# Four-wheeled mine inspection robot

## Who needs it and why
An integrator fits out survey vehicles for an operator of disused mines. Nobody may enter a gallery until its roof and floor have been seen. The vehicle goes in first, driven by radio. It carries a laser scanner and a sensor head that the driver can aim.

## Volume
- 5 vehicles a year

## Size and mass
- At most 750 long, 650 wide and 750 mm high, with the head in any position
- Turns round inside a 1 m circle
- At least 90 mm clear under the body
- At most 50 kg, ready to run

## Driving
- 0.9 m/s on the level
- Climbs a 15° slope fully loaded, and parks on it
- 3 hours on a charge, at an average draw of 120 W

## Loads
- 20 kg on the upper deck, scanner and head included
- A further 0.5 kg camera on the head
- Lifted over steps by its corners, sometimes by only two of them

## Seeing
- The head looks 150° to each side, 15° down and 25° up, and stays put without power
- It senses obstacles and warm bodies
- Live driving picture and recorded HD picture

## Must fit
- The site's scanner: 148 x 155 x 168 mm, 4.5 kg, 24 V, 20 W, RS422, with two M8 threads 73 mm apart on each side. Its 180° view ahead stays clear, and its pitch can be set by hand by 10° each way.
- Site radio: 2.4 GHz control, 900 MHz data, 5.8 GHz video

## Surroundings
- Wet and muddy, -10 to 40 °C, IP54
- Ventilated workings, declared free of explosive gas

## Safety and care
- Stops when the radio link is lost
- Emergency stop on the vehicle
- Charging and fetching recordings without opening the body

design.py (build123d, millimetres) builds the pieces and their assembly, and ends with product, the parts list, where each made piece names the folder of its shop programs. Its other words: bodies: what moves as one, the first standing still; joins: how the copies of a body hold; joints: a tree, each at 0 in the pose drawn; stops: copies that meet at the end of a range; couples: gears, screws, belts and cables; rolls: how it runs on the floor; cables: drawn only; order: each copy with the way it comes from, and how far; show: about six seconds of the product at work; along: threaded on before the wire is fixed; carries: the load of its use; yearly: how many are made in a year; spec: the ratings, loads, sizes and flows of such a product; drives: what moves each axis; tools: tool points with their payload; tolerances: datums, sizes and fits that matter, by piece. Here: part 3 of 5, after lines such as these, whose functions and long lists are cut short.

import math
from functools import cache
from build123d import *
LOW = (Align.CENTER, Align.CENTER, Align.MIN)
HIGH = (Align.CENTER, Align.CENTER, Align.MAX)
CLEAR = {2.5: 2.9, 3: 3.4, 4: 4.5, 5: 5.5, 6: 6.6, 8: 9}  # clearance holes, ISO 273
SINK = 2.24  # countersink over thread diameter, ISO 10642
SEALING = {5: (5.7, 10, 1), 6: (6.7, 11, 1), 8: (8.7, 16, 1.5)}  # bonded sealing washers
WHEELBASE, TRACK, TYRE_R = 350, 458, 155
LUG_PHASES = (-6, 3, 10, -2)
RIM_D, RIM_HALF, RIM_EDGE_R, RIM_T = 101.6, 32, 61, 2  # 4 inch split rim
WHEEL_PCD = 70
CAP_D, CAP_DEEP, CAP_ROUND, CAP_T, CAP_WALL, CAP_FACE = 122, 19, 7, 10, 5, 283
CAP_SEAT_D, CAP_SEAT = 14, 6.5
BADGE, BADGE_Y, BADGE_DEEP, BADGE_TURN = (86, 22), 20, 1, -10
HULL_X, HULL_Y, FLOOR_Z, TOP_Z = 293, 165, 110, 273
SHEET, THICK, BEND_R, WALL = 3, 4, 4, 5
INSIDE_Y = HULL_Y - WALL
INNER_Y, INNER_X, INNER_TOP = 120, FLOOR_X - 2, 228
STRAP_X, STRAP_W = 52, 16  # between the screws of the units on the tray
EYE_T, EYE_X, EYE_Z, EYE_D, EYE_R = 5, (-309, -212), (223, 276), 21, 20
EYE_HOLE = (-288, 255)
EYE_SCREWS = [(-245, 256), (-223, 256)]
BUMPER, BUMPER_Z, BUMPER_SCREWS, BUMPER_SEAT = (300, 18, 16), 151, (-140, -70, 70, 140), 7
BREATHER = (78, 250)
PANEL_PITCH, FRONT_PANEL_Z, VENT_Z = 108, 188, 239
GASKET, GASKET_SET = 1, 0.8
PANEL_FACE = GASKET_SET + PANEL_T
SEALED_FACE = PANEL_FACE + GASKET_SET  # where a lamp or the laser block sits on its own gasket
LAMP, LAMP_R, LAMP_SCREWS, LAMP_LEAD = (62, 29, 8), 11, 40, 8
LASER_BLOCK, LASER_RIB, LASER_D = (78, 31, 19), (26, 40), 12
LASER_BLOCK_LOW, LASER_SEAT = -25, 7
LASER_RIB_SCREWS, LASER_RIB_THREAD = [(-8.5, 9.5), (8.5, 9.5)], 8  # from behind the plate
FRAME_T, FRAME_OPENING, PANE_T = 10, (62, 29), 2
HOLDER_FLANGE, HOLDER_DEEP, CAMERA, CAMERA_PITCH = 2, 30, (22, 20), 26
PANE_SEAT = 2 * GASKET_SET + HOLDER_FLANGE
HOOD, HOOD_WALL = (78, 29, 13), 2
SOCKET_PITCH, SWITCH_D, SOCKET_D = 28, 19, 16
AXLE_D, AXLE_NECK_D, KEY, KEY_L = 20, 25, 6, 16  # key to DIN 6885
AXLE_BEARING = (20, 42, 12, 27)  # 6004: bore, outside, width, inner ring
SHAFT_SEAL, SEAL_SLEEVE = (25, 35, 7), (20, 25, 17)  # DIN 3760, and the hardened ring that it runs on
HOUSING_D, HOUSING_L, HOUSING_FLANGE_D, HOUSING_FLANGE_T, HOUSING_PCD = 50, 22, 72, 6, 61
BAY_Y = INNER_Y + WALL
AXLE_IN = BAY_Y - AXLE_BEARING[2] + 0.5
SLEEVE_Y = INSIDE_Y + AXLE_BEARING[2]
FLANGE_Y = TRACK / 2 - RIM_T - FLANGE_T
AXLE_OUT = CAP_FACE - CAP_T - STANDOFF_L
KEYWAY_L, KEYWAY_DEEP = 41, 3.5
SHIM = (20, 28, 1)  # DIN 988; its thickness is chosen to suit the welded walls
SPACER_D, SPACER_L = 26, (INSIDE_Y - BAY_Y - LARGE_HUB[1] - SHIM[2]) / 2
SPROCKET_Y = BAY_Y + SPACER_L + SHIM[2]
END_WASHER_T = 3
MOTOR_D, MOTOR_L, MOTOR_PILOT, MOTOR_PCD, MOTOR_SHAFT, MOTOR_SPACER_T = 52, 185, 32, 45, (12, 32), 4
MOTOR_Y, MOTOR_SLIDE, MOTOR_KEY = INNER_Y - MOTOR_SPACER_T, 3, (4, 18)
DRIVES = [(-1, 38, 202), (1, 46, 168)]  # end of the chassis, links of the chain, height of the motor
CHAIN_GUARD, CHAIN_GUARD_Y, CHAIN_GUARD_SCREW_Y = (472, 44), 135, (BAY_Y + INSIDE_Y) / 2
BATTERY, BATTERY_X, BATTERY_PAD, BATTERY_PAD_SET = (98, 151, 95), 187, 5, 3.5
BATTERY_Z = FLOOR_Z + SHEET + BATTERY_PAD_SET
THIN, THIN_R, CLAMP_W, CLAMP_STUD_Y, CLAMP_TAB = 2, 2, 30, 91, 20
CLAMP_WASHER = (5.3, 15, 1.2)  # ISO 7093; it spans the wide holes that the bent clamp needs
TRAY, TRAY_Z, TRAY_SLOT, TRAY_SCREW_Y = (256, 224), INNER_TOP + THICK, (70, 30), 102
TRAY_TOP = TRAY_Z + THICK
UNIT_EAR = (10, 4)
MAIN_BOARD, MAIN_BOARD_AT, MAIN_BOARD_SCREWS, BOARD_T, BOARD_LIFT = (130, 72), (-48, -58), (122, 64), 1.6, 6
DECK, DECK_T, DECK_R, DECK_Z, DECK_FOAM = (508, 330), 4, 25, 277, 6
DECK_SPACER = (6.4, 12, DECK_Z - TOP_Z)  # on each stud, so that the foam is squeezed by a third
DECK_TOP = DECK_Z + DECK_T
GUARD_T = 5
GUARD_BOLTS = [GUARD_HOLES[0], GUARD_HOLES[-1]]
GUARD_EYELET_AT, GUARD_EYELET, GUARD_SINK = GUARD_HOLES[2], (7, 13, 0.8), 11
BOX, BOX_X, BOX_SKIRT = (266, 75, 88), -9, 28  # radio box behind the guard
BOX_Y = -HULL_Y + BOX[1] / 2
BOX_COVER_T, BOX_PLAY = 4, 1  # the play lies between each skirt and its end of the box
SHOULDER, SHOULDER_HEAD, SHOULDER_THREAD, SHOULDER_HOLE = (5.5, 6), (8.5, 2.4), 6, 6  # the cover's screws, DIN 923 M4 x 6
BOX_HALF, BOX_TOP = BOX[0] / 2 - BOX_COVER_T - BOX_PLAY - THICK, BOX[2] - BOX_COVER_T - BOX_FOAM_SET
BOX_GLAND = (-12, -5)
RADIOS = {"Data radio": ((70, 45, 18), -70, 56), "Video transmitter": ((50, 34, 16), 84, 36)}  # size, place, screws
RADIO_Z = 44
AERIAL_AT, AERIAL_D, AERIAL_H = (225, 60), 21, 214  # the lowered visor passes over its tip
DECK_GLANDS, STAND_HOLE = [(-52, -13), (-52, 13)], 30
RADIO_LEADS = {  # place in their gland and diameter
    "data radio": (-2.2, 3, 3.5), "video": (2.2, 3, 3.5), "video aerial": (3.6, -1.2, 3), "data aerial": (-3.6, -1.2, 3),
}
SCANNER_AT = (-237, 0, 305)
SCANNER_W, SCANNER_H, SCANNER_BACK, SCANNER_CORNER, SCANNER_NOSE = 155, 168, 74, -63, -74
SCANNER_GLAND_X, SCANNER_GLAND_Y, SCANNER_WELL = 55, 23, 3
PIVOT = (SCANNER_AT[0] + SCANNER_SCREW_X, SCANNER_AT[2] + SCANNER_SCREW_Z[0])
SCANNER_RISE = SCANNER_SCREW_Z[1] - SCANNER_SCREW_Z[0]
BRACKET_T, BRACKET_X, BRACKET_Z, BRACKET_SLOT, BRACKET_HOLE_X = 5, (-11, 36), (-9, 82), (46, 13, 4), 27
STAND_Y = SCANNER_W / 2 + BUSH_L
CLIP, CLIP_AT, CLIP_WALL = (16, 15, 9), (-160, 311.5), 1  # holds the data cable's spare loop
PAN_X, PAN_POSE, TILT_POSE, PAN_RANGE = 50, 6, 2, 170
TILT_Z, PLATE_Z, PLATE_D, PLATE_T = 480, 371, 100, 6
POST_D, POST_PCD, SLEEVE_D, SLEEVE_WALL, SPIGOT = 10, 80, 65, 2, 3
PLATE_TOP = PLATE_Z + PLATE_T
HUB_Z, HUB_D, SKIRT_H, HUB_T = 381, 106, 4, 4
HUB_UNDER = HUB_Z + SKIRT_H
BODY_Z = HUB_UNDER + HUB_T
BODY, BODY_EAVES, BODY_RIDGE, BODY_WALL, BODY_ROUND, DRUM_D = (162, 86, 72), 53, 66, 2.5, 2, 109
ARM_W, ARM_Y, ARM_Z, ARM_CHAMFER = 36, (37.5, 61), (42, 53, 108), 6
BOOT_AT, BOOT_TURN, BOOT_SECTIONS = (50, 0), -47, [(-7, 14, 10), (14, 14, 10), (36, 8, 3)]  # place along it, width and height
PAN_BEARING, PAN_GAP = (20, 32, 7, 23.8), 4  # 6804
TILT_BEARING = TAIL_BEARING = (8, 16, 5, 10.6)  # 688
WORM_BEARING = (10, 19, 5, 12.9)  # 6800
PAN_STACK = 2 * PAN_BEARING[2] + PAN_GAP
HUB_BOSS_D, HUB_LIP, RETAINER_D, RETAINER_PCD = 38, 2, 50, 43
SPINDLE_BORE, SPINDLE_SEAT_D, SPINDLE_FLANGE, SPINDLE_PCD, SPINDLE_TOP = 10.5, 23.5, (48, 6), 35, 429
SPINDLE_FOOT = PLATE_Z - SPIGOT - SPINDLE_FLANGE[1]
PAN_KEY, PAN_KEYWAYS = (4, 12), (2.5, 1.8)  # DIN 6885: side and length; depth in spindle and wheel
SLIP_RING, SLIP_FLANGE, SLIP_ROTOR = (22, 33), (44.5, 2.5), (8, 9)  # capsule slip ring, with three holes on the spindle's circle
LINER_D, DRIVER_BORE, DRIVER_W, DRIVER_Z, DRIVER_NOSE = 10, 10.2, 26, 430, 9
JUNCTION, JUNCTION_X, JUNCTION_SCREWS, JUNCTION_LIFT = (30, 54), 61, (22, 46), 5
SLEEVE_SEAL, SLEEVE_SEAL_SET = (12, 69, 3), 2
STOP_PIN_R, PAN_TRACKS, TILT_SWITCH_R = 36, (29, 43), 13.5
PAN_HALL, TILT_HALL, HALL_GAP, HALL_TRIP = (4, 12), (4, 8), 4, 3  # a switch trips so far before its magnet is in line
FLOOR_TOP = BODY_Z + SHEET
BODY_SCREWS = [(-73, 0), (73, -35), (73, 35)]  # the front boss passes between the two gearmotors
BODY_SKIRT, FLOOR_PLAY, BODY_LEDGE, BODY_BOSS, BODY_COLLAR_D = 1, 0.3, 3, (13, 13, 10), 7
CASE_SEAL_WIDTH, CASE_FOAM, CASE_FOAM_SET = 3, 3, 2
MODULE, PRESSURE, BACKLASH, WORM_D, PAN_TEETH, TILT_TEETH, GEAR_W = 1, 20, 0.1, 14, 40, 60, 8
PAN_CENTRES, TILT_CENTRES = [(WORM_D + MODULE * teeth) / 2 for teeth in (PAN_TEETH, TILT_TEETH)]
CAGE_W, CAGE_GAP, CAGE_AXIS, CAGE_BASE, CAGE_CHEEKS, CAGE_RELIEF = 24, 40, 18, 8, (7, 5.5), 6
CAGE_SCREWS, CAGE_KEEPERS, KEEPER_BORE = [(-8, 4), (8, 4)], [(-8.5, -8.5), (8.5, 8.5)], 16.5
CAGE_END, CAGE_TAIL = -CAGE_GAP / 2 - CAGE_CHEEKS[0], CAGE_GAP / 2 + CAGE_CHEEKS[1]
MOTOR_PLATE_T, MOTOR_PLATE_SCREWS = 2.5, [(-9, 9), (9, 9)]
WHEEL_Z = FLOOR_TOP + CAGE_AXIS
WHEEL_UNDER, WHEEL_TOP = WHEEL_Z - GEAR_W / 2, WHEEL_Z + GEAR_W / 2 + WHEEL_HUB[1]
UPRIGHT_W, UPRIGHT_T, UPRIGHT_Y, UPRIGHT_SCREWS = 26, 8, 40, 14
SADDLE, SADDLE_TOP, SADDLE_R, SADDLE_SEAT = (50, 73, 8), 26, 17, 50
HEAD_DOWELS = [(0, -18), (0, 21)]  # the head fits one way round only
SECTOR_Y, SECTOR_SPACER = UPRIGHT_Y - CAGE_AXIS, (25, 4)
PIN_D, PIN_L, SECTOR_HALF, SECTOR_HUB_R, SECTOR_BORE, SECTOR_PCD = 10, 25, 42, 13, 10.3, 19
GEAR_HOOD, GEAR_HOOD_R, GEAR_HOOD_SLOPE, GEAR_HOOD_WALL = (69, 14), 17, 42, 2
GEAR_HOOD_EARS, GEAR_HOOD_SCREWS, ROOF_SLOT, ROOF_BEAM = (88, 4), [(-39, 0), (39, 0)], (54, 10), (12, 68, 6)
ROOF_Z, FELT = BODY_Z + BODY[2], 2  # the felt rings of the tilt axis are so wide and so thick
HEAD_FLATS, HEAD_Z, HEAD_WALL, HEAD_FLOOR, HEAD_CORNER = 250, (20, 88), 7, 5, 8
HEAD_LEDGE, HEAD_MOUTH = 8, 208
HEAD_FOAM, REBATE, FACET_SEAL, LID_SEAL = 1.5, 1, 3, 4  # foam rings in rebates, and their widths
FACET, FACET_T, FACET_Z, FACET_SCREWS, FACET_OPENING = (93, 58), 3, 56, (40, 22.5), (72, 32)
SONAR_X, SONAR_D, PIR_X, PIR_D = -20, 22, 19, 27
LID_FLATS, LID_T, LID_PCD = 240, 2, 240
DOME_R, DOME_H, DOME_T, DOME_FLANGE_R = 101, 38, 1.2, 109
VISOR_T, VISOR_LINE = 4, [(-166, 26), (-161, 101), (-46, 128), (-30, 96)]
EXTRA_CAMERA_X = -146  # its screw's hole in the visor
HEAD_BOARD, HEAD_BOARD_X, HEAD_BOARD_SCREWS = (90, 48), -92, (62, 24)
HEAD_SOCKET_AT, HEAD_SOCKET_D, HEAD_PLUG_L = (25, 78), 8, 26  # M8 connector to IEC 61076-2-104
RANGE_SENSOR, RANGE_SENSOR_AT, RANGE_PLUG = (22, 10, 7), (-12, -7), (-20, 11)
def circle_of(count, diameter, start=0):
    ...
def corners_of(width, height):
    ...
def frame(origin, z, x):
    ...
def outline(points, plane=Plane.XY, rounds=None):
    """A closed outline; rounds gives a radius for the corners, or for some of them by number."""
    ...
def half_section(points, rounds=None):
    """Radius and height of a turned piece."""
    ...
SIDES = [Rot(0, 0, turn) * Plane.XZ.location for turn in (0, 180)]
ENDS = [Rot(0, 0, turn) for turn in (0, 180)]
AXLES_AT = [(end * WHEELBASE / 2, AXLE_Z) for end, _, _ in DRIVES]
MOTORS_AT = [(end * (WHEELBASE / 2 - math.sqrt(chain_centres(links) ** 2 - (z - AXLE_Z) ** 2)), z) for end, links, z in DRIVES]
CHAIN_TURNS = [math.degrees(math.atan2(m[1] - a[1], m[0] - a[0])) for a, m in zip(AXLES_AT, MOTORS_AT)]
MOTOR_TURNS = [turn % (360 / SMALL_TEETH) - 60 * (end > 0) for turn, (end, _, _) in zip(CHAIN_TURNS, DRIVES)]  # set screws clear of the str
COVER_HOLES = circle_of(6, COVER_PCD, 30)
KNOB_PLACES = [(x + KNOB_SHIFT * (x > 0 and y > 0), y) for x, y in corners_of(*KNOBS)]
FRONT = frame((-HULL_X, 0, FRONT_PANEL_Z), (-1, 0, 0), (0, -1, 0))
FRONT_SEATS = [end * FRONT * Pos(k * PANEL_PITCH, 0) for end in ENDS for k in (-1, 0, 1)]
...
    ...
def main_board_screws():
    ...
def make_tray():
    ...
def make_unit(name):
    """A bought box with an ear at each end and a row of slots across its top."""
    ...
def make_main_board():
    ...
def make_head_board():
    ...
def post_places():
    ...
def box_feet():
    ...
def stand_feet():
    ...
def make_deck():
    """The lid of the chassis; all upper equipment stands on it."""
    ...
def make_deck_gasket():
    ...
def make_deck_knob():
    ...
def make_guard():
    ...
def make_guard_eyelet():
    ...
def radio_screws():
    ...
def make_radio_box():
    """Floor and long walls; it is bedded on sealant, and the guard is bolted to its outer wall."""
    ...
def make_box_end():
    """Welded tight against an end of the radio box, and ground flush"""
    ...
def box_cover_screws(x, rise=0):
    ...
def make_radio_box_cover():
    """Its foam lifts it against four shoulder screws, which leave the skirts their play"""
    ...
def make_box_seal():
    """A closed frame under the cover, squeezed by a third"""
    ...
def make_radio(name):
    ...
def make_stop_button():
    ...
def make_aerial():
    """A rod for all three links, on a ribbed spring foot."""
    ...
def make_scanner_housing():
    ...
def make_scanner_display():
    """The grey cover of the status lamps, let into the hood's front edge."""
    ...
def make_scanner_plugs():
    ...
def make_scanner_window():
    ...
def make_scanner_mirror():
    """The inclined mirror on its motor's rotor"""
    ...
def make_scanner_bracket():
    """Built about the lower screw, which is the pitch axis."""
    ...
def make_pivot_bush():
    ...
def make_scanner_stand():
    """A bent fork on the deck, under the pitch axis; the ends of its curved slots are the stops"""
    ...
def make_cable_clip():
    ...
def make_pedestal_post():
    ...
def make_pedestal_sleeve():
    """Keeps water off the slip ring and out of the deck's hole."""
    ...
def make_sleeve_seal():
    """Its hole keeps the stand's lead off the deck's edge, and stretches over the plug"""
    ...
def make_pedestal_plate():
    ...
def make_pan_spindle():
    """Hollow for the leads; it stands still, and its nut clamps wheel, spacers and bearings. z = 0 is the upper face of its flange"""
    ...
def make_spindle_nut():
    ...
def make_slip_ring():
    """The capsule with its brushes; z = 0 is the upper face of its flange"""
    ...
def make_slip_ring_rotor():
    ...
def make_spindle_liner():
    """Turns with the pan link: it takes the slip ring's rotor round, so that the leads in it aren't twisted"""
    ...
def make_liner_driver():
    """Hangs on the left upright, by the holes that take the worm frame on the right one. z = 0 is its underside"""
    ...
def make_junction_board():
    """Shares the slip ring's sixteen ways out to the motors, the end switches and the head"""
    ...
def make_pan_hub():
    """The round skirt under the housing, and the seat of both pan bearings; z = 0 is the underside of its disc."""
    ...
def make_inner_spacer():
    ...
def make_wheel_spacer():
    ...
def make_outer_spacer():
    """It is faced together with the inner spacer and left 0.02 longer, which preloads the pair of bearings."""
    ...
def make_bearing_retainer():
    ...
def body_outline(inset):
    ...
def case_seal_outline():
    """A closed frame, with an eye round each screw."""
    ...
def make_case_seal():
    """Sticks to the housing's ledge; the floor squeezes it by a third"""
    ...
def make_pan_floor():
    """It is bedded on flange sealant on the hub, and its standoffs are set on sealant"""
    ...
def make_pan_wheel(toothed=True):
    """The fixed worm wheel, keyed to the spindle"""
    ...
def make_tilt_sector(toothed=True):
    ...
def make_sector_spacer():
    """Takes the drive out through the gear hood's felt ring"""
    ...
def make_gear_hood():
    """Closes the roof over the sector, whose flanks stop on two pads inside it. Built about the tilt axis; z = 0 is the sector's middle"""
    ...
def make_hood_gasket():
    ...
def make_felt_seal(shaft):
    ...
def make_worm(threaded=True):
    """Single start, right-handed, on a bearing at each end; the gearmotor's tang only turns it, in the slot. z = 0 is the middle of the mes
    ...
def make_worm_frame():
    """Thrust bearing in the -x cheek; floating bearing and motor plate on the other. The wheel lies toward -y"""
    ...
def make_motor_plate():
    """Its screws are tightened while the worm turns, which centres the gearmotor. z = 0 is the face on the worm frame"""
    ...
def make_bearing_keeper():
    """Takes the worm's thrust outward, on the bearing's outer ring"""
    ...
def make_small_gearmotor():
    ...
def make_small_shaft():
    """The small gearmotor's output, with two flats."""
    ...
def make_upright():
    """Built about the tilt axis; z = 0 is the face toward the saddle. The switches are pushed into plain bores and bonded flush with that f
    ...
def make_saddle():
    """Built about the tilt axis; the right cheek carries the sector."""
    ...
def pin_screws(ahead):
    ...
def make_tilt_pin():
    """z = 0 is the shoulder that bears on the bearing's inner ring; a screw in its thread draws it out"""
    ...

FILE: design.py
def make_pan_tilt_housing():
    """A gabled box, a drum and two hollow arms. The floor closes it from below, inside a skirt that sheds the water. z = 0 is the underside of the floor."""
    (length, width, high), (knee, elbow, top), ledge = BODY, ARM_Z, SHEET + CASE_FOAM_SET
    with BuildPart() as housing:
        for t, low, mode in ((0, 0.5, Mode.ADD), (BODY_WALL, 0, Mode.SUBTRACT)):
            y, ridge, x, slant = width / 2 - t, BODY_RIDGE / 2 - 0.6 * t, ARM_W / 2 - t, ARM_CHAMFER - 0.4 * t
            gable, arm = [(y, low), (y, BODY_EAVES - 0.25 * t), (ridge, high - t)], [(x, knee - 10), (x, top - t - slant), (x - slant, top - t)]
            across = [(ARM_Y[0] + 0.8 * t, knee), (DRUM_D / 2 - 4 - t, knee + 0.4 * t), (ARM_Y[1] - t, elbow + 0.4 * t), (ARM_Y[1] - t, top), (ARM_Y[0] + 0.8 * t, top)]
            with BuildPart(mode=mode) as box:
                extrude(outline(gable + [(-a, b) for a, b in gable[::-1]], Plane.YZ), length / 2 - t, both=True)
                if not t:
                    fillet([edge for edge in box.edges() if edge.center().Z > low + 1], BODY_ROUND)
            with Locations((0, 0, low)):
                Cylinder(DRUM_D / 2 - t, high - t - low, align=LOW, mode=mode)
            with BuildPart(mode=Mode.PRIVATE) as limb:
                extrude(outline(across, Plane.YZ), ARM_W, both=True)
                extrude(outline(arm + [(-a, b) for a, b in arm[::-1]], Plane.XZ), ARM_Y[1], both=True, mode=Mode.INTERSECT)
                if not t:
                    fillet(limb.edges().group_by(Axis.Y)[-1], BODY_ROUND / 2)
            add([end * limb.part for end in ENDS], mode=mode)
        extrude(body_outline(BODY_SKIRT), ledge, mode=Mode.SUBTRACT)
        extrude(Pos(0, 0, ledge) * case_seal_outline(), BODY_LEDGE)  # the seal's ledge, and bosses whose collars limit its squeeze
        with Locations(*[(x, y, ledge) for x, y in BODY_SCREWS]):
            Box(*BODY_BOSS, align=LOW)
        with Locations(*[(x, y, SHEET) for x, y in BODY_SCREWS]):
            Cylinder(BODY_COLLAR_D / 2, CASE_FOAM_SET, align=LOW)
            Cylinder(4 / 2, 7, align=LOW, mode=Mode.SUBTRACT)
        with Locations(*[(x, 0, high - BODY_WALL) for x, _ in GEAR_HOOD_SCREWS]):  # beams that take the pull of the tilt stops
            Box(*ROOF_BEAM[:2], ROOF_BEAM[2] - BODY_WALL, align=HIGH)
        with BuildSketch(Plane.XZ):
            with Locations((0, TILT_Z - BODY_Z)):
                Circle(PIN_D / 2 + FELT)
        extrude(amount=UPRIGHT_Y, both=True, mode=Mode.SUBTRACT)
        with Locations((0, SECTOR_Y, high)):  # under the gear hood
            Box(*ROOF_SLOT, BODY_WALL, align=HIGH, mode=Mode.SUBTRACT)
            with Locations(*GEAR_HOOD_SCREWS):
                Hole(4 / 2, ROOF_BEAM[2])
        with Locations((*BOOT_AT, high)):
            Hole(9 / 2, BODY_WALL)
        with Locations((-length / 2, 0, 48)):
            Box(1, 53, 14, mode=Mode.SUBTRACT)
    return housing.part


def make_cable_boot():
    """Moulded on the head's lead."""
    with BuildPart() as boot:
        loft([outline([(-w / 2, 0), (w / 2, 0), (w / 2, high), (-w / 2, high)], Plane.YZ.offset(x), {2: high / 2.5, 3: high / 2.5}) for x, w, high in BOOT_SECTIONS], ruled=True)
        Cylinder(9 / 2, BODY_WALL, align=HIGH)
        Hole(3.5 / 2)
    return boot.part


def make_knurled_screw():
    """Its collar is a hexagon, for a spanner."""
    with BuildPart() as screw:
        revolve(half_section([(0, -20), (3, -20), (3, 10), (12, 10), (12, 15), (0, 15)]), Axis.Z)
        with BuildSketch():
            RegularPolygon(10 / 2, 6, major_radius=False)
        extrude(amount=10)
        with PolarLocations(12.3, 16):
            with Locations((0, 0, 10)):
                Cylinder(1.2, 5, align=LOW, mode=Mode.SUBTRACT)
    return screw.part


# ---------------------------------------------------------------- sensor head


def octagon(flats, z, radius):
    return outline(circle_of(8, flats / math.cos(math.pi / 8), 22.5), Plane.XY.offset(z), radius)


def facet_rebate():
    with BuildSketch() as rebate:
        RectangleRounded(FACET_OPENING[0] + 2 * FACET_SEAL, FACET_OPENING[1] + 2 * FACET_SEAL, 4 + FACET_SEAL)
    return rebate.sketch


def lid_rebate(z):
    return octagon(HEAD_MOUTH + 2 * LID_SEAL, z, 10 + LID_SEAL)


def make_head_frame():
    """Eight windows; the floor is set up into the rim. Built about the tilt axis."""
    (low, top), inside, deck = HEAD_Z, HEAD_FLATS - 2 * HEAD_WALL, SADDLE_TOP + HEAD_FLOOR
    with BuildPart() as head:
        extrude(octagon(HEAD_FLATS, low, HEAD_CORNER), top - low)
        fillet(head.edges().group_by(Axis.Z)[-1], 3)
        extrude(octagon(HEAD_FLATS - 8, low, 4), SADDLE_TOP - low, mode=Mode.SUBTRACT)
        extrude(octagon(inside, deck, 4), top - HEAD_LEDGE - deck, mode=Mode.SUBTRACT)
        extrude(octagon(HEAD_MOUTH, deck, 10), top, mode=Mode.SUBTRACT)
        with BuildSketch(*map(Plane, FACETS)):
            RectangleRounded(*FACET_OPENING, 4)
        extrude(amount=-HEAD_WALL - 3, mode=Mode.SUBTRACT)
        with BuildSketch(*map(Plane, FACETS)):
            with Locations(*FACET_HOLES):
                Circle(5 / 2)
        extrude(amount=1 - HEAD_WALL, mode=Mode.SUBTRACT)  # the inserts lie outside the seals, so their holes are blind
        for facet in FACETS:
            extrude(facet * facet_rebate(), -REBATE, mode=Mode.SUBTRACT)
        extrude(lid_rebate(top), -REBATE, mode=Mode.SUBTRACT)
        with Locations(*[(x, y, top) for x, y in LID_HOLES]):
            Hole(5 / 2, HEAD_LEDGE - 1)
        with Locations((0, 0, deck)):  # the seat on the saddle and its ribs
            Box(18, SADDLE_SEAT, 8, align=LOW)
            Box(-2 * (HEAD_BOARD_X + 6), 4, 5, align=LOW)
        with Locations((0, 0, deck + 8)):
            CounterBoreHole(CLEAR[6] / 2, 7 / 2, 10)
        with Locations((0, 0, SADDLE_TOP)):
            with Locations(*HEAD_DOWELS):
                Cylinder(4.3 / 2, 8, align=LOW, mode=Mode.SUBTRACT)
        with Locations(*[(HEAD_BOARD_X + 5, side * HEAD_BOARD_SCREWS[0] / 2, deck) for side in (-1, 1)]):  # posts for the board
            Box(6, 8, FACET_Z + 17 - deck, align=LOW)
        with Locations(*[frame((HEAD_BOARD_X, y, FACET_Z + z), (-1, 0, 0), (0, 1, 0)) for y, z in corners_of(*HEAD_BOARD_SCREWS)]):
            Cylinder(3.6, 3, align=HIGH)
            Cylinder(4 / 2, 8, align=HIGH, mode=Mode.SUBTRACT)
        with Locations((*HEAD_SOCKET_AT, deck)):
            Hole((HEAD_SOCKET_D + 0.4) / 2, HEAD_FLOOR)
    return head.part


def make_facet_seal():
    with BuildPart() as seal:
        with BuildSketch():
            add(facet_rebate())
            RectangleRounded(*FACET_OPENING, 4, mode=Mode.SUBTRACT)
        extrude(amount=HEAD_FOAM)
    return seal.part


def make_lid_seal():
    with BuildPart() as seal:
        extrude(lid_rebate(0), HEAD_FOAM)
        extrude(octagon(HEAD_MOUTH, 0, 10), HEAD_FOAM, mode=Mode.SUBTRACT)
    return seal.part


def make_head_socket():
    r = HEAD_SOCKET_D / 2
    with BuildPart() as socket:
        revolve(half_section([(0, -10), (r, -10), (r, 0), (r + 2, 0), (r + 2, 2), (r, 2), (r, 8), (0, 8)]), Axis.Z)
    return socket.part


def make_head_plug():
    r = HEAD_SOCKET_D / 2
    with BuildPart() as plug:
        revolve(half_section([(r, 0), (r + 1.5, 0), (r + 1.5, 9), (r + 0.5, 9), (r + 0.5, 18), (r - 1, HEAD_PLUG_L), (0, HEAD_PLUG_L), (0, 7), (r, 7)]), Axis.Z)
    return plug.part


def make_range_sensor():
    """Its light shield lies against the window, and parts the beam from the receiver."""
    with BuildPart() as sensor:
        Box(*RANGE_SENSOR, align=HIGH)
        with GridLocations(6, 0, 2, 1):
            Hole(4 / 2, 1.5)
    return sensor.part


def make_head_panel():
    with BuildPart() as panel:
        with BuildSketch():
            RectangleRounded(*FACET, 5)
        extrude(amount=FACET_T)
        with Locations(*FACET_HOLES):
            Hole(CLEAR[4] / 2)
    return panel.part


def make_sensor_panel():
    with BuildPart() as panel:
        add(make_head_panel())
        with Locations((SONAR_X, 0)):
            Hole((SONAR_D + 0.3) / 2)
        with Locations((PIR_X, 0)):
            Hole((PIR_D + 0.3) / 2)
    return panel.part


def make_ultrasonic_sensor():
    """A transducer at the foot of a horn; its rim lies on the panel."""
    r = SONAR_D / 2
    with BuildPart() as sensor:
        revolve(half_section([(0, -18), (r, -18), (r, 0), (r + 3, 0), (r + 3, 1), (r - 0.5, 1), (8, -4), (8, -2.5), (6.5, -2.5), (6.5, -4), (3, -4), (3, -3), (0, -3)]), Axis.Z)
    return sensor.part


def make_infrared_sensor():
    """A passive infrared sensor behind its lens; its flange lies behind the panel."""
    r = PIR_D / 2
    with BuildPart() as sensor:
        revolve(half_section([(0, -10), (r + 2, -10), (r + 2, 0), (r, 0), (r, FACET_T + r - 0.5), (0, FACET_T + r - 0.5)], {4: r - 0.5}), Axis.Z)
    return sensor.part


def make_head_lid():
    with BuildPart() as lid:
        extrude(octagon(LID_FLATS, 0, 5), LID_T)
        Hole(DOME_R - 15)
        with Locations(*LID_HOLES):
            Hole(CLEAR[4] / 2)
    return lid.part


def dome_radius():
    return (DOME_R**2 + DOME_H**2) / (2 * DOME_H)


def make_dome():
    """A spun cap with a flat rim."""
    outer = dome_radius()
    centre = DOME_H - outer
    on = lambda r, z: (math.sqrt(r**2 - (z - centre) ** 2), z)
    with BuildPart() as dome:
        with BuildSketch(Plane.XZ) as section:
            with BuildLine():
                RadiusArc((0, DOME_H), on(outer, DOME_T), outer)
                Polyline(on(outer, DOME_T), (DOME_FLANGE_R, DOME_T), (DOME_FLANGE_R, 0), on(outer - DOME_T, 0))
                RadiusArc((0, DOME_H - DOME_T), on(outer - DOME_T, 0), outer - DOME_T)
                Line((0, DOME_H - DOME_T), (0, DOME_H))
            make_face()
            for corner, radius in ((on(outer, DOME_T), 3), (on(outer - DOME_T, 0), 3 + DOME_T)):
                fillet(section.vertices().sort_by_distance((*corner, 0))[0], radius)
        revolve(axis=Axis.Z)
    return dome.part


def make_visor():
    with BuildPart() as visor:
        with BuildSketch():
            add(outline(VISOR_LINE + [(x, -y) for x, y in VISOR_LINE[::-1]], rounds=6))
            Circle(DOME_FLANGE_R + 1, mode=Mode.SUBTRACT)
        extrude(amount=VISOR_T)
        with Locations(*[(x, y, VISOR_T) for x, y in LID_HOLES[:4]]):
            CounterSinkHole(CLEAR[4] / 2, SINK * 4 / 2, counter_sink_angle=90)
        with Locations((EXTRA_CAMERA_X, 0, VISOR_T)):
            Hole(CLEAR[6] / 2)  # for a 1/4 inch camera screw
    return visor.part


# ---------------------------------------------------------------- where everything stands


def up(z):
    return Pos(0, 0, z)


def spread(seats, places, z=0):
    return [seat * Pos(x, y, z) for seat in seats for x, y in places]


def sideways(x, y, z):
    """A place that looks outward along y."""
    return frame((x, y, z), (0, math.copysign(1, y), 0), (1, 0, 0))


FLIP, WORLD = Rot(180, 0, 0), [Location()]
CORNERS = ["front left", "rear left", "rear right", "front right"]
AXLE_SEATS = spread(SIDES, AXLES_AT)
MOTOR_SEATS = spread(SIDES, MOTORS_AT)
MOTOR_FACES = [seat * Rot(0, 0, turn - 45) for seat, turn in zip(MOTOR_SEATS, 2 * CHAIN_TURNS)]
AXLES = [seat * Rot(0, 0, turn) for seat, turn in zip(AXLE_SEATS, 2 * CHAIN_TURNS)]
SHAFTS = [seat * Rot(0, 0, turn) for seat, turn in zip(MOTOR_SEATS, 2 * MOTOR_TURNS)]
HOUSINGS = [seat * up(INSIDE_Y) for seat in AXLE_SEATS] + [seat * up(BAY_Y) * FLIP for seat in AXLE_SEATS]
TYRES = [Pos((seat * up(TRACK / 2)).position) * SIDES[0] * Rot(0, 0, -phase) for seat, phase in zip(AXLE_SEATS, LUG_PHASES)]
VENT_SEATS = spread(SIDES, [(0, VENT_Z)], HULL_Y + GASKET_SET)  # on a gasket, under the filter
BUMPER_BOLTS = spread([end * FRONT for end in ENDS], [(y, BUMPER_Z - FRONT_PANEL_Z) for y in BUMPER_SCREWS])
LAMP_SEATS = [FRONT_SEATS[k] for k in (0, 3, 5)]
LASER_SEAT_AT, CAMERA_SEAT, SWITCH_SEAT = FRONT_SEATS[1], FRONT_SEATS[2], FRONT_SEATS[4]
HOOD_SEAT, SERVICE_SEAT = SHORT_SEATS
NOSE_SEAT, STOP_SEAT = LONG_SEATS
CAMERAS = spread([CAMERA_SEAT], [(-CAMERA_PITCH / 2, 0), (CAMERA_PITCH / 2, 0)], GASKET_SET - HOLDER_DEEP)
SOCKETS = [seat * Pos(side * SOCKET_PITCH / 2, 0) for seat, side in ((SWITCH_SEAT, 1), (SERVICE_SEAT, -1), (SERVICE_SEAT, 1))]
MAIN_SWITCH = SWITCH_SEAT * Pos(-SOCKET_PITCH / 2, 0)
BATTERIES = [end * Pos(-BATTERY_X, 0) * Rot(0, 0, 180) for end in ENDS]
CLAMP_STUDS = spread(BATTERIES, [(0, -CLAMP_STUD_Y), (0, CLAMP_STUD_Y)])
RADIO_BOX = Pos(BOX_X, BOX_Y, DECK_TOP)
RADIO_WALL = RADIO_BOX * frame((0, BOX[1] / 2, 0), (0, 1, 0), (-1, 0, 0))
SCANNER = Pos(*SCANNER_AT)
SCANNER_SCREWS = [(PIVOT[0], side, PIVOT[1] + rise) for rise in (0, SCANNER_RISE) for side in (-1, 1)]
PEDESTAL = Pos(PAN_X, 0)
PAN = PEDESTAL * Rot(0, 0, PAN_POSE)
TILT = PAN * up(TILT_Z) * Rot(0, TILT_POSE, 0)
CAGES = [PAN * Rot(0, 0, 180) * Pos(0, PAN_CENTRES, FLOOR_TOP), PAN * frame((0, UPRIGHT_Y, TILT_Z - TILT_CENTRES), (0, -1, 0), (-1, 0, 0))]
WORM_TURNS = [180 - PAN_POSE * PAN_TEETH, 180 - TILT_POSE * TILT_TEETH]
WORMS = [cage * frame((0, 0, CAGE_AXIS), (1, 0, 0), (0, 1, 0)) * Rot(0, 0, turn) for cage, turn in zip(CAGES, WORM_TURNS)]
WORM_ENDS = [cage * frame((CAGE_END, 0, CAGE_AXIS), (-1, 0, 0), (0, 1, 0)) for cage in CAGES]
WORM_TAILS = [cage * frame((CAGE_TAIL, 0, CAGE_AXIS), (1, 0, 0), (0, 1, 0)) for cage in CAGES]
SMALL_MOTORS = [tail * up(MOTOR_PLATE_T) * Rot(0, 180, 0) for tail in WORM_TAILS]
SECTOR, GEAR_HOOD_SEAT = TILT * SIDES[1] * up(SECTOR_Y), PAN * up(TILT_Z) * SIDES[1] * up(SECTOR_Y)
ROOF_SEAT, SLIP_RING_SEAT = PAN * Pos(0, SECTOR_Y, ROOF_Z), PEDESTAL * up(SPINDLE_FOOT)
JUNCTION_TOP = FLOOR_TOP + JUNCTION_LIFT + BOARD_T
HEAD_SOCKET = TILT * Pos(*HEAD_SOCKET_AT, SADDLE_TOP) * FLIP
UPRIGHTS = [PAN * frame((0, side * UPRIGHT_Y, TILT_Z), (0, -side, 0), (side, 0, 0)) for side in (-1, 1)]
HEAD_FACETS = [TILT * facet for facet in FACETS]
SENSOR_FACETS = [HEAD_FACETS[1], HEAD_FACETS[-1]]
HEAD_BOARD_SEAT = TILT * frame((HEAD_BOARD_X, 0, FACET_Z), (-1, 0, 0), (0, -1, 0))
HEAD_TOP = HEAD_Z[1] + LID_T
RADIAL = frame((0, 0, 0), (0, 1, 0), (1, 0, 0))  # a set screw on +y


def at(places, piece):
    return [place * piece for place in places]


def lifted(places, z):
    return [place * up(z) for place in places]


def under(places, z):
    """On the far side of a sheet, looking away from it."""
    return [place * up(z) * FLIP for place in places]


if __name__ == "__main__":
    assembly = Compound(children=[
        Location() * make_hull(),  # Hull-1
        up(FLOOR_Z) * make_floor(),  # Floor-1
        *at(lifted(SIDES, INSIDE_Y), make_side_wall()),  # Side wall
        *at(lifted(SIDES, INNER_Y), make_inner_wall()),  # Inner wall
        *at(spread(ENDS, [(-STRAP_X, 0)], INNER_TOP), make_cross_strap()),  # Cross strap
        *at(spread(WORLD, KNOB_PLACES, TOP_Z - THICK), make_pin(6, 20)),  # Deck stud
        *at(lifted(CLAMP_STUDS, FLOOR_Z), make_pin(5, 16)),  # Battery stud
        up(FLOOR_Z) * make_drain_plug(),  # Drain plug-1
        *at(spread(SIDES, [BREATHER], HULL_Y), make_breather()),  # Breather
        *at([side * place for side in SIDES for place in (Pos(*EYE_HOLE, HULL_Y), Rot(0, 180, 0) * Pos(*EYE_HOLE, -HULL_Y - EYE_T))], make_lifting_eye()),  # Lifting eye

        *at(spread(SIDES, [(end * x, z) for end in (1, -1) for x, z in EYE_SCREWS], HULL_Y + EYE_T), make_screw("button", 5, 10)),  # Eye screw, thread lock
        *at([end * FRONT * Pos(0, BUMPER_Z - FRONT_PANEL_Z) for end in ENDS], make_bumper()),  # Bumper
        *at(lifted(BUMPER_BOLTS, BUMPER_SEAT), make_screw("cap", 5, 12)),  # Bumper screw, thread lock
        *at(lifted(FRONT_SEATS + SHORT_SEATS + lifted(VENT_SEATS, -GASKET_SET) + lifted([CAMERA_SEAT], PANE_SEAT - GASKET_SET), (GASKET_SET - GASKET) / 2), make_panel_gasket()),  # Panel gasket
        *at(lifted(LONG_SEATS, (GASKET_SET - GASKET) / 2), make_nose_gasket()),  # Nose gasket
        NOSE_SEAT * up(GASKET_SET) * make_nose_panel(),  # Nose panel-1
        STOP_SEAT * up(GASKET_SET) * make_stop_panel(),  # Stop panel-1
        STOP_SEAT * up(PANEL_FACE) * make_stop_button(),  # Emergency stop button-1
        STOP_SEAT * up(GASKET_SET) * make_panel_nut(22),  # Stop button nut-1
        *at(spread(LONG_SEATS, LONG_HOLES, PANEL_FACE), make_screw("button", 4, 8)),  # Nose screw
        *at(VENT_SEATS, make_vent_filter()),  # Vent filter
        *at(lifted(VENT_SEATS, GASKET_SET), make_vent_panel()),  # Vent panel
        *at(spread(VENT_SEATS, PANEL_HOLES, PANEL_FACE), make_screw("button", 4, 10)),  # Vent screw
        *at(lifted(LAMP_SEATS, GASKET_SET), make_lamp_plate()),  # Lamp plate
        *at(lifted(LAMP_SEATS, PANEL_FACE + (GASKET_SET - GASKET) / 2), make_lamp_gasket()),  # Lamp gasket
        LAMP_SEATS[0] * up(SEALED_FACE) * make_lamp(),  # Front lamp-1
        *at(lifted(LAMP_SEATS[1:], SEALED_FACE), make_lamp()),  # Rear lamp
        *at(under(spread(LAMP_SEATS, [(-LAMP_SCREWS / 2, 0), (LAMP_SCREWS / 2, 0)]), GASKET_SET), make_screw("button", 4, 8)),  # Lamp screw
        *at(spread(LAMP_SEATS, PANEL_HOLES, PANEL_FACE), make_screw("button", 4, 8)),  # Lamp plate screw
        LASER_SEAT_AT * up(GASKET_SET) * make_laser_plate(),  # Laser plate-1
        LASER_SEAT_AT * up(PANEL_FACE + (GASKET_SET - GASKET) / 2) * make_laser_gasket(),  # Laser gasket-1
        LASER_SEAT_AT * up(SEALED_FACE) * make_laser_block(),  # Laser block-1
        LASER_SEAT_AT * up(SEALED_FACE + LASER_BLOCK[2]) * make_line_laser(),  # Line laser-1
        LASER_SEAT_AT * up(SEALED_FACE + LASER_BLOCK[2] / 2) * RADIAL * up(LASER_D / 2 - 0.05 + 8) * make_screw("set", 4, 8),  # Laser set screw-1
        *at(spread([LASER_SEAT_AT], PANEL_HOLES[:3], SEALED_FACE + LASER_SEAT), make_screw("button", 4, 16)),  # Laser block screw
        *at(under(spread([LASER_SEAT_AT], LASER_RIB_SCREWS), GASKET_SET), make_screw("button", 4, 10)),  # Laser rib screw, thread lock
        CAMERA_SEAT * up(GASKET_SET) * make_camera_holder(),  # Camera holder-1
        CAMERAS[0] * make_camera(),  # Driving camera-1
        CAMERAS[1] * make_camera(),  # HD camera-1
        *at(under(spread(CAMERAS, [(0, 6)]), -3), make_screw("button", 3, 8)),  # Camera screw
        CAMERA_SEAT * up(PANE_SEAT) * make_camera_window(),  # Camera window-1
        CAMERA_SEAT * up(PANE_SEAT + PANE_T) * make_camera_frame(),  # Camera frame-1
        *at(spread([CAMERA_SEAT], PANEL_HOLES, PANE_SEAT + PANE_T + FRAME_T), make_screw("button", 4, 20)),  # Camera frame screw
        HOOD_SEAT * up(GASKET_SET) * make_receiver_hood(),  # Receiver hood-1
        HOOD_SEAT * up(GASKET_SET + HOOD[2] - HOOD_WALL) * make_receiver(),  # Control receiver-1
        SWITCH_SEAT * up(GASKET_SET) * make_switch_panel(),  # Switch panel-1
        SERVICE_SEAT * up(GASKET_SET) * make_service_panel(),  # Service panel-1
        MAIN_SWITCH * up(PANEL_FACE) * make_panel_unit(SWITCH_D, 28, True),  # Main switch-1
        MAIN_SWITCH * up(GASKET_SET) * make_panel_nut(SWITCH_D),  # Main switch nut-1
        SOCKETS[0] * up(PANEL_FACE) * make_panel_unit(SOCKET_D, 20),  # Charging socket-1
        SOCKETS[1] * up(PANEL_FACE) * make_panel_unit(SOCKET_D, 20),  # Service socket-1
        SOCKETS[2] * up(PANEL_FACE) * make_panel_unit(SOCKET_D, 20),  # USB socket-1
        *at(lifted(SOCKETS, GASKET_SET), make_panel_nut(SOCKET_D)),  # Socket nut
        *at(spread(SHORT_SEATS + [SWITCH_SEAT], PANEL_HOLES, PANEL_FACE) + spread([LASER_SEAT_AT], PANEL_HOLES[3:], PANEL_FACE), make_screw("button", 4, 8)),  # Panel screw
        *at(lifted(MOTOR_SEATS, HULL_Y + (GASKET_SET - GASKET) / 2), make_cover_gasket()),  # Cover gasket
        *at(lifted(MOTOR_SEATS, HULL_Y + GASKET_SET), make_chain_cover()),  # Chain cover
        *at(spread(MOTOR_SEATS, COVER_HOLES, HULL_Y + PANEL_FACE), make_screw("button", 4, 8)),  # Cover screw

        *at(lifted(MOTOR_FACES, MOTOR_Y), make_gearmotor()),  # Gearmotor
        *at(lifted(SHAFTS, MOTOR_Y), make_keyed_shaft()),  # Gearmotor shaft
        *at(lifted(MOTOR_FACES, MOTOR_Y), make_motor_spacer()),  # Motor spacer
        *at(spread(MOTOR_FACES, circle_of(4, MOTOR_PCD, 45), BAY_Y), make_ring(5.3, 10, 1)),  # Motor washer
        *at(spread(MOTOR_FACES, circle_of(4, MOTOR_PCD, 45), BAY_Y + 1), make_screw("button", 5, 16)),  # Motor screw, thread lock
        *at(lifted(SHAFTS, SPROCKET_Y), make_motor_sprocket()),  # Motor sprocket
        *at([place * RADIAL * up(MOTOR_SHAFT[0] / 2 + 5) for place in lifted(SHAFTS, SPROCKET_Y + 9)], make_screw("set", 5, 5)),  # Sprocket set screw, thread lock
        *at(lifted(AXLES[0::2], SPROCKET_Y - 0.2), make_chain(DRIVES[0][1])),  # Short chain
        *at(lifted(AXLES[1::2], SPROCKET_Y - 0.2), make_chain(DRIVES[1][1])),  # Long chain
        *at(spread(ENDS, [(0, CHAIN_GUARD_Y)], TRAY_Z), make_chain_guard()),  # Chain guard
        *at(spread(WORLD, corners_of(2 * STRAP_X, 2 * CHAIN_GUARD_SCREW_Y), TRAY_Z + THIN), make_screw("button", 4, 6)),  # Chain guard screw, thread lock
        *at(HOUSINGS, make_bearing_housing()),  # Bearing housing
        *at(spread(HOUSINGS, circle_of(4, HOUSING_PCD, 45), WALL + HOUSING_FLANGE_T), make_screw("cap", 5, 12)),  # Housing screw, thread lock
        *at(HOUSINGS, make_outer_ring(AXLE_BEARING)),  # Axle bearing outer ring
        *at(HOUSINGS, make_inner_ring(AXLE_BEARING)),  # Axle bearing inner ring
        *at(lifted(HOUSINGS[:4], AXLE_BEARING[2] + 1), make_ring(*SHAFT_SEAL)),  # Shaft seal
        *at(lifted(AXLES, AXLE_IN), make_axle()),  # Axle
        *at(lifted(AXLES, SLEEVE_Y), make_seal_sleeve()),  # Seal sleeve
        *at(lifted(AXLES, FLANGE_Y), make_wheel_flange()),  # Wheel flange
        *at(lifted(AXLES, SPROCKET_Y), make_axle_sprocket()),  # Axle sprocket
        *at(spread(AXLES, [(0, AXLE_D / 2 - KEYWAY_DEEP + KEY / 2)], SPROCKET_Y), make_key(KEY, KEY_L)),  # Key
        *at(lifted(AXLES, INSIDE_Y - SPACER_L) + lifted(AXLES, BAY_Y), make_axle_spacer()),  # Axle spacer
        *at(lifted(AXLES, BAY_Y + SPACER_L), make_ring(SHIM[0] + 0.1, *SHIM[1:])),  # Axle shim
        *at(lifted(HOUSINGS[4:], AXLE_BEARING[2]), make_end_washer()),  # End washer
        *at(lifted(HOUSINGS[4:], AXLE_BEARING[2] + END_WASHER_T), make_screw("cap", 8, 20)),  # End screw, thread lock
        *at(TYRES, make_tyre()),  # Tyre
        *at(lifted(AXLES, TRACK / 2) + under(AXLES, TRACK / 2), make_rim_half()),  # Rim half
        *at(under(spread(AXLES, circle_of(4, WHEEL_PCD)), TRACK / 2 - RIM_T), make_screw("button", 6, 12)),  # Rim screw
        *at(spread(AXLES, circle_of(4, WHEEL_PCD), TRACK / 2 + RIM_T), make_lock_nut(6)),  # Rim nut
        *at(spread(AXLES, circle_of(4, WHEEL_PCD, 45), TRACK / 2 + RIM_T), make_screw("hexagon", 8, 12)),  # Wheel bolt, thread lock
        *at(lifted(AXLES, AXLE_OUT), make_cap_standoff()),  # Cap standoff, thread lock
        *at([place * Rot(0, 0, BADGE_TURN) for place in lifted(AXLE_SEATS, CAP_FACE)], make_hub_cap()),  # Hub cap
        *at(lifted(AXLES, CAP_FACE - CAP_SEAT), make_ring(6.4, 12, 1.6)),  # Cap washer
        *at(lifted(AXLES, CAP_FACE - CAP_SEAT + 1.6), make_screw("button", 6, 16)),  # Cap screw, thread lock

        *at(lifted(BATTERIES, FLOOR_Z + SHEET), make_battery_pad()),  # Battery pad
        *at(lifted(BATTERIES, BATTERY_Z), make_battery()),  # Battery
        *at(lifted(BATTERIES, FLOOR_Z + SHEET), make_battery_clamp()),  # Battery clamp
        *at(lifted(CLAMP_STUDS, FLOOR_Z + SHEET + THIN), make_ring(*CLAMP_WASHER)),  # Battery washer
        *at(lifted(CLAMP_STUDS, FLOOR_Z + SHEET + THIN + CLAMP_WASHER[2]), make_lock_nut(5)),  # Battery nut
        up(TRAY_Z) * make_tray(),  # Tray-1
        *at(spread(WORLD, corners_of(2 * STRAP_X, 2 * TRAY_SCREW_Y), TRAY_TOP), make_screw("button", 4, 8)),  # Tray screw, thread lock
        *at(lifted(unit_seats("Motor controller"), TRAY_TOP), make_unit("Motor controller")),  # Motor controller
        *at(lifted(unit_seats("Contactor"), TRAY_TOP), make_unit("Contactor")),  # Contactor
        *at(lifted(unit_seats("Main fuse"), TRAY_TOP), make_unit("Main fuse")),  # Main fuse
        *at(lifted(unit_seats("Fuse block"), TRAY_TOP), make_unit("Fuse block")),  # Fuse block
        *at(lifted(unit_seats("Converter"), TRAY_TOP), make_unit("Converter")),  # Converter
        *at(lifted(unit_seats("Scanner regulator"), TRAY_TOP), make_unit("Scanner regulator")),  # Scanner regulator
        *at(spread(WORLD, unit_screws(), TRAY_TOP + UNIT_EAR[1]), make_screw("button", 4, 8)),  # Unit screw, thread lock
        *at(spread(WORLD, main_board_screws(), TRAY_Z), make_ring(3, 4.2, THICK + BOARD_LIFT)),  # Board standoff
        Pos(*MAIN_BOARD_AT, TRAY_TOP + BOARD_LIFT) * make_main_board(),  # Main board-1
        *at(spread(WORLD, main_board_screws(), TRAY_TOP + BOARD_LIFT + BOARD_T), make_screw("button", 3, 6)),  # Board screw

        up((TOP_Z + DECK_Z - DECK_FOAM) / 2) * make_deck_gasket(),  # Deck gasket-1
        *at(spread(WORLD, KNOB_PLACES, TOP_Z), make_ring(*DECK_SPACER)),  # Deck spacer
        up(DECK_Z) * make_deck(),  # Deck-1
        *at(spread(WORLD, KNOB_PLACES, DECK_TOP), make_deck_knob()),  # Deck knob
        *at(spread(WORLD, DECK_GLANDS, DECK_TOP), make_gland(12)),  # Scanner cable gland
        RADIO_BOX * Pos(*BOX_GLAND, SHEET) * make_gland(20),  # Radio cable gland-1
        RADIO_BOX * Pos(*BOX_GLAND, SHEET + 17) * make_gland_insert(20, RADIO_LEADS),  # Radio gland insert-1
        Pos(*AERIAL_AT, DECK_TOP) * make_aerial(),  # Data aerial-1
        RADIO_BOX * make_radio_box(),  # Radio box-1
        *at([RADIO_BOX * end * frame((BOX_HALF, 0, 0), (1, 0, 0), (0, 1, 0)) for end in ENDS], make_box_end()),  # Box end
        *at(spread(WORLD, box_feet(), DECK_TOP + SHEET), make_screw("button", 5, 16)),  # Box screw
        *at(under(spread(WORLD, box_feet()), DECK_Z), make_ring(*SEALING[5])),  # Box washer
        *at(under(spread(WORLD, box_feet()), DECK_Z - SEALING[5][2]), make_lock_nut(5)),  # Box nut
        RADIO_WALL * Pos(-RADIOS["Data radio"][1], RADIO_Z, -SHEET) * make_radio("Data radio"),  # Data radio-1
        RADIO_WALL * Pos(-RADIOS["Video transmitter"][1], RADIO_Z, -SHEET) * make_radio("Video transmitter"),  # Video transmitter-1
        *at(spread([RADIO_WALL], [(-x, z) for x, z in radio_screws()]), make_screw("button", 3, 8)),  # Radio screw, thread lock
        RADIO_BOX * make_radio_box_cover(),  # Radio box cover-1
        RADIO_BOX * up(BOX[2] - BOX_COVER_T) * make_box_seal(),  # Box seal-1
        *at([RADIO_BOX * place for place in box_cover_screws(BOX_HALF + THICK + SHOULDER[1])], make_shoulder_screw()),  # Box cover screw, thread lock
        SIDES[0] * up(HULL_Y) * make_guard(),  # Guard-1
        SIDES[0] * Pos(*GUARD_EYELET_AT, HULL_Y + GUARD_T) * make_guard_eyelet(),  # Guard eyelet-1
        *at(under(spread(SIDES[:1], GUARD_BOLTS), HULL_Y - SHEET - SEALING[8][2]), make_screw("cap", 8, 20)),  # Guard bolt
        *at(under(spread(SIDES[:1], GUARD_BOLTS), HULL_Y - SHEET), make_ring(*SEALING[8])),  # Guard sealing washer
        *at(spread(SIDES[:1], GUARD_BOLTS, HULL_Y + GUARD_T), make_ring(8.4, 16, 1.6)),  # Guard washer
        *at(spread(SIDES[:1], GUARD_BOLTS, HULL_Y + GUARD_T + 1.6), make_dome_nut()),  # Guard nut

        Pos(PIVOT[0], 0, DECK_TOP) * make_scanner_stand(),  # Scanner stand-1
        SIDES[0] * Pos(*CLIP_AT, STAND_Y) * make_cable_clip(),  # Cable clip-1
        *at(spread(WORLD, stand_feet(), DECK_TOP + THICK), make_screw("button", 6, 20)),  # Stand screw
        *at(under(spread(WORLD, stand_feet()), DECK_Z), make_ring(*SEALING[6])),  # Stand washer
        *at(under(spread(WORLD, stand_feet()), DECK_Z - SEALING[6][2]), make_lock_nut(6)),  # Stand nut
        SCANNER * make_scanner_housing(),  # Scanner housing-1
        SCANNER * make_scanner_window(),  # Scanner window-1
        SCANNER * make_scanner_display(),  # Scanner display-1
        SCANNER * Pos(SCANNER_GLAND_X - 2, 0, SCANNER_H - SCANNER_WELL) * make_scanner_plugs(),  # Scanner plugs-1
        SCANNER * up(29) * make_scanner_mirror(),  # Scanner mirror-1
        *at([sideways(x, side * SCANNER_W / 2, z) for x, side, z in SCANNER_SCREWS], make_pivot_bush()),  # Pivot bush
        *at([SIDES[0] * Pos(*PIVOT, y) for y in (STAND_Y, -STAND_Y - BRACKET_T)], make_scanner_bracket()),  # Scanner bracket
        *at([sideways(x, side * (STAND_Y + BRACKET_T), z) for x, side, z in SCANNER_SCREWS], make_ring(8.4, 20, 1.5)),  # Bracket washer
        *at([sideways(x, side * (STAND_Y + BRACKET_T + 1.5), z) for x, side, z in SCANNER_SCREWS], make_screw("cap", 8, 20)),  # Bracket screw, thread lock
        *at([sideways(PIVOT[0] + BRACKET_HOLE_X, side * (STAND_Y - THICK), PIVOT[1]) * FLIP for side in (-1, 1)], make_ring(6.4, 12, 1.6)),  # Pitch clamp washer
        *at([sideways(PIVOT[0] + BRACKET_HOLE_X, side * (STAND_Y - THICK - 1.6), PIVOT[1]) * FLIP for side in (-1, 1)], make_screw("cap", 6, 12)),  # Pitch clamp screw

        *at(spread(WORLD, post_places(), DECK_TOP), make_pedestal_post()),  # Pedestal post
        *at(under(spread(WORLD, post_places()), DECK_Z), make_ring(*SEALING[6])),  # Post washer
        *at(under(spread(WORLD, post_places()), DECK_Z - SEALING[6][2]), make_screw("cap", 6, 16)),  # Post screw, thread lock
        PEDESTAL * up(DECK_TOP) * make_sleeve_seal(),  # Sleeve seal-1
        PEDESTAL * up(DECK_TOP + SLEEVE_SEAL_SET) * make_pedestal_sleeve(),  # Pedestal sleeve-1
        PEDESTAL * up(PLATE_Z) * make_pedestal_plate(),  # Pedestal plate-1
        *at(spread(WORLD, post_places(), PLATE_TOP), make_screw("sunk", 6, 16)),  # Plate screw
        PEDESTAL * up(PLATE_TOP) * make_ring(PLATE_D - 6, PLATE_D + 1, 7),  # Felt ring-1
        PEDESTAL * Pos(STOP_PIN_R, 0, PLATE_Z) * make_pin(5, 12),  # Fixed stop pin-1
        *at(spread([PEDESTAL], PAN_MAGNETS, PLATE_TOP - 3), make_pin(4, 3)),  # Pan magnet
        PEDESTAL * up(PLATE_Z - SPIGOT) * make_pan_spindle(),  # Pan spindle-1
        SLIP_RING_SEAT * make_slip_ring(),  # Slip ring-1
        PAN * up(SPINDLE_FOOT + 5 - SLIP_RING[1]) * make_slip_ring_rotor(),  # Slip ring rotor-1
        *at(under(spread([SLIP_RING_SEAT], circle_of(3, SPINDLE_PCD, 60)), -SLIP_FLANGE[1]), make_screw("button", 4, 8)),  # Slip ring screw
        PAN * up(SPINDLE_FOOT + 1) * make_spindle_liner(),  # Spindle liner-1
        PAN * up(DRIVER_Z) * make_liner_driver(),  # Liner driver-1
        *at(under(spread(UPRIGHTS[:1], UPRIGHT_CAGE_HOLES), -UPRIGHT_T), make_screw("sunk", 3, 12)),  # Liner driver screw
        *at(spread([PAN], JUNCTION_FEET, BODY_Z), make_ring(3, 4.2, SHEET + JUNCTION_LIFT)),  # Junction standoff
        PAN * Pos(JUNCTION_X, 0, FLOOR_TOP + JUNCTION_LIFT) * make_junction_board(),  # Junction board-1
        *at(spread([PAN], JUNCTION_FEET, JUNCTION_TOP), make_screw("button", 3, 6)),  # Junction screw, thread lock
        *at(under(spread([PEDESTAL], circle_of(3, SPINDLE_PCD)), SPINDLE_FOOT), make_screw("sunk", 4, 12)),  # Spindle screw
        PEDESTAL * up(WHEEL_Z) * make_pan_wheel(),  # Pan worm wheel-1
        PEDESTAL * up(HUB_UNDER + PAN_STACK) * make_wheel_spacer(),  # Wheel spacer-1
        PEDESTAL * Pos(PAN_BEARING[0] / 2 - PAN_KEYWAYS[0] + PAN_KEY[0] / 2, 0, WHEEL_UNDER) * make_key(*PAN_KEY),  # Pan key-1
        PEDESTAL * up(WHEEL_TOP) * make_spindle_nut(),  # Spindle nut-1
        *at([PEDESTAL * up(HUB_UNDER + z) for z in (0, PAN_BEARING[2] + PAN_GAP)], make_inner_ring(PAN_BEARING)),  # Pan bearing inner ring
        *at([PEDESTAL * up(HUB_UNDER + z) for z in (0, PAN_BEARING[2] + PAN_GAP)], make_outer_ring(PAN_BEARING)),  # Pan bearing outer ring
        PEDESTAL * up(HUB_UNDER + PAN_BEARING[2]) * make_inner_spacer(),  # Inner spacer-1
        PEDESTAL * up(HUB_UNDER + PAN_BEARING[2]) * make_outer_spacer(),  # Outer spacer-1
        PAN * up(HUB_UNDER) * make_pan_hub(),  # Pan hub-1
        PAN * up(HUB_UNDER - THIN) * make_bearing_retainer(),  # Bearing retainer-1
        *at(under(spread([PAN], circle_of(3, RETAINER_PCD, 60)), HUB_UNDER - THIN), make_screw("button", 3, 5)),  # Retainer screw
        PAN * Pos(-STOP_PIN_R, 0, BODY_Z - 10) * make_pin(5, 10),  # Turning stop pin-1
        PAN * up(BODY_Z) * make_pan_floor(),  # Pan floor-1
        *at(spread([PAN], PAN_SWITCHES, PLATE_TOP + HALL_GAP), make_pin(*PAN_HALL)),  # Pan Hall switch
        *at(spread(UPRIGHTS[:1], TILT_SWITCHES, -TILT_HALL[1]), make_pin(*TILT_HALL)),  # Tilt Hall switch
        *at(UPRIGHTS, make_upright()),  # Upright
        *at(under(spread([PAN], UPRIGHT_FEET), HUB_UNDER), make_screw("sunk", 4, 16)),  # Upright screw
        *at(lifted(UPRIGHTS, -TILT_BEARING[2]), make_outer_ring(TILT_BEARING)),  # Tilt bearing outer ring
        *at(lifted(UPRIGHTS, -TILT_BEARING[2]), make_inner_ring(TILT_BEARING)),  # Tilt bearing inner ring
        *at(CAGES, make_worm_frame()),  # Worm frame
        *at([place * FLIP for cage, z in zip(CAGES, (SHEET + HUB_T, UPRIGHT_T)) for place in spread([cage], CAGE_SCREWS, -z)], make_screw("sunk", 3, 12)),  # Worm frame screw
        *at(SMALL_MOTORS, make_small_gearmotor()),  # Small gearmotor
        *at([place * Rot(0, 0, -turn) for place, turn in zip(SMALL_MOTORS, WORM_TURNS)], make_small_shaft()),  # Small gearmotor shaft
        *at(spread(SMALL_MOTORS, SMALL_MOTOR_HOLES, MOTOR_PLATE_T), make_screw("sunk", 2.5, 6)),  # Small motor screw
        *at(WORM_TAILS, make_motor_plate()),  # Motor plate
        *at(spread(WORM_TAILS, MOTOR_PLATE_SCREWS, MOTOR_PLATE_T), make_screw("cap", 2.5, 8)),  # Motor plate screw
        *at(WORMS, make_worm()),  # Worm
        *at(lifted(WORM_TAILS, -CAGE_CHEEKS[1]), make_outer_ring(TAIL_BEARING)),  # Tail bearing outer ring
        *at(lifted(WORM_TAILS, -CAGE_CHEEKS[1]), make_inner_ring(TAIL_BEARING)),  # Tail bearing inner ring
        *at(lifted(WORM_ENDS, -WORM_BEARING[2]), make_outer_ring(WORM_BEARING)),  # Worm bearing outer ring
        *at(lifted(WORM_ENDS, -WORM_BEARING[2]), make_inner_ring(WORM_BEARING)),  # Worm bearing inner ring
        *at(WORM_ENDS, make_bearing_keeper()),  # Bearing keeper
        *at(spread(WORM_ENDS, CAGE_KEEPERS, THIN), make_screw("button", 3, 8)),  # Bearing keeper screw
        *at(WORM_ENDS, make_ring(6.4, 12, 1.6)),  # Worm washer
        *at(lifted(WORM_ENDS, 1.6), make_screw("button", 6, 8)),  # Worm end screw, thread lock
        PAN * up(BODY_Z) * make_pan_tilt_housing(),  # Pan tilt housing-1
        PAN * up(FLOOR_TOP + CASE_FOAM_SET) * make_case_seal(),  # Case seal-1
        *at(under(spread([PAN], BODY_SCREWS), FLOOR_TOP) + spread([ROOF_SEAT], GEAR_HOOD_SCREWS), make_insert(3, 5)),  # Housing insert
        *at(under(spread([PAN], BODY_SCREWS), BODY_Z), make_screw("button", 3, 8)),  # Pan floor screw

        PAN * Pos(*BOOT_AT, ROOF_Z) * Rot(0, 0, BOOT_TURN) * make_cable_boot(),  # Cable boot-1
        ROOF_SEAT * up((GASKET_SET - GASKET) / 2) * make_hood_gasket(),  # Hood gasket-1
        GEAR_HOOD_SEAT * make_gear_hood(),  # Gear hood-1
        *at(spread([ROOF_SEAT], GEAR_HOOD_SCREWS, GASKET_SET + GEAR_HOOD_EARS[1]), make_screw("button", 3, 10)),  # Gear hood screw
        GEAR_HOOD_SEAT * up(GEAR_HOOD[1] / 2 - FELT) * make_felt_seal(SECTOR_SPACER[0]),  # Spacer felt-1
        *at([PAN * sideways(0, y, TILT_Z) for y in (-ARM_Y[0], ARM_Y[0], SECTOR_Y - GEAR_HOOD[1] / 2)], make_felt_seal(PIN_D)),  # Pin felt
        TILT * make_saddle(),  # Saddle-1
        SECTOR * make_tilt_sector(),  # Tilt worm sector-1
        SECTOR * up(GEAR_W / 2) * make_sector_spacer(),  # Sector spacer-1
        *at(spread([SECTOR], SECTOR_DOWELS, SADDLE[1] / 2 - SECTOR_Y - 16), make_pin(3, 16)),  # Sector dowel
        *at(spread([SECTOR], SECTOR_SCREWS, SADDLE[1] / 2 - SECTOR_Y), make_screw("sunk", 3, 16)),  # Sector screw
        *at([TILT * sideways(0, side * UPRIGHT_Y, 0) for side in (-1, 1)], make_tilt_pin()),  # Tilt pin
        *at([TILT * place for place in pin_screws(PIN_D / 2 - 0.01 + 10)], make_screw("set", 3, 10)),  # Pin set screw, thread lock
        TILT * sideways(0, 3 - SADDLE[1] / 2, -TILT_SWITCH_R) * make_pin(4, 3),  # Tilt magnet-1
        *at(spread([TILT], HEAD_DOWELS, SADDLE_TOP - 6), make_pin(4, 12)),  # Head dowel
        TILT * up(SADDLE_TOP - SADDLE[2]) * FLIP * make_knurled_screw(),  # Knurled screw-1

        TILT * make_head_frame(),  # Head frame-1
        TILT * up(SADDLE_TOP + HEAD_FLOOR + 8) * make_insert(6, 10),  # Head insert-1
        HEAD_SOCKET * make_head_socket(),  # Head socket-1
        HEAD_SOCKET * up(-HEAD_FLOOR) * make_panel_nut(HEAD_SOCKET_D),  # Head socket nut-1
        HEAD_SOCKET * up(2) * make_head_plug(),  # Head plug-1
        *at(spread([HEAD_BOARD_SEAT], corners_of(*HEAD_BOARD_SCREWS)), make_insert(3, 5)),  # Board insert
        *at(spread(HEAD_FACETS, FACET_HOLES) + spread([TILT], LID_HOLES, HEAD_Z[1]), make_insert(4, 5)),  # Frame insert
        HEAD_BOARD_SEAT * make_head_board(),  # Head board-1
        *at(spread([HEAD_BOARD_SEAT], corners_of(*HEAD_BOARD_SCREWS), BOARD_T), make_screw("button", 3, 6)),  # Board screw
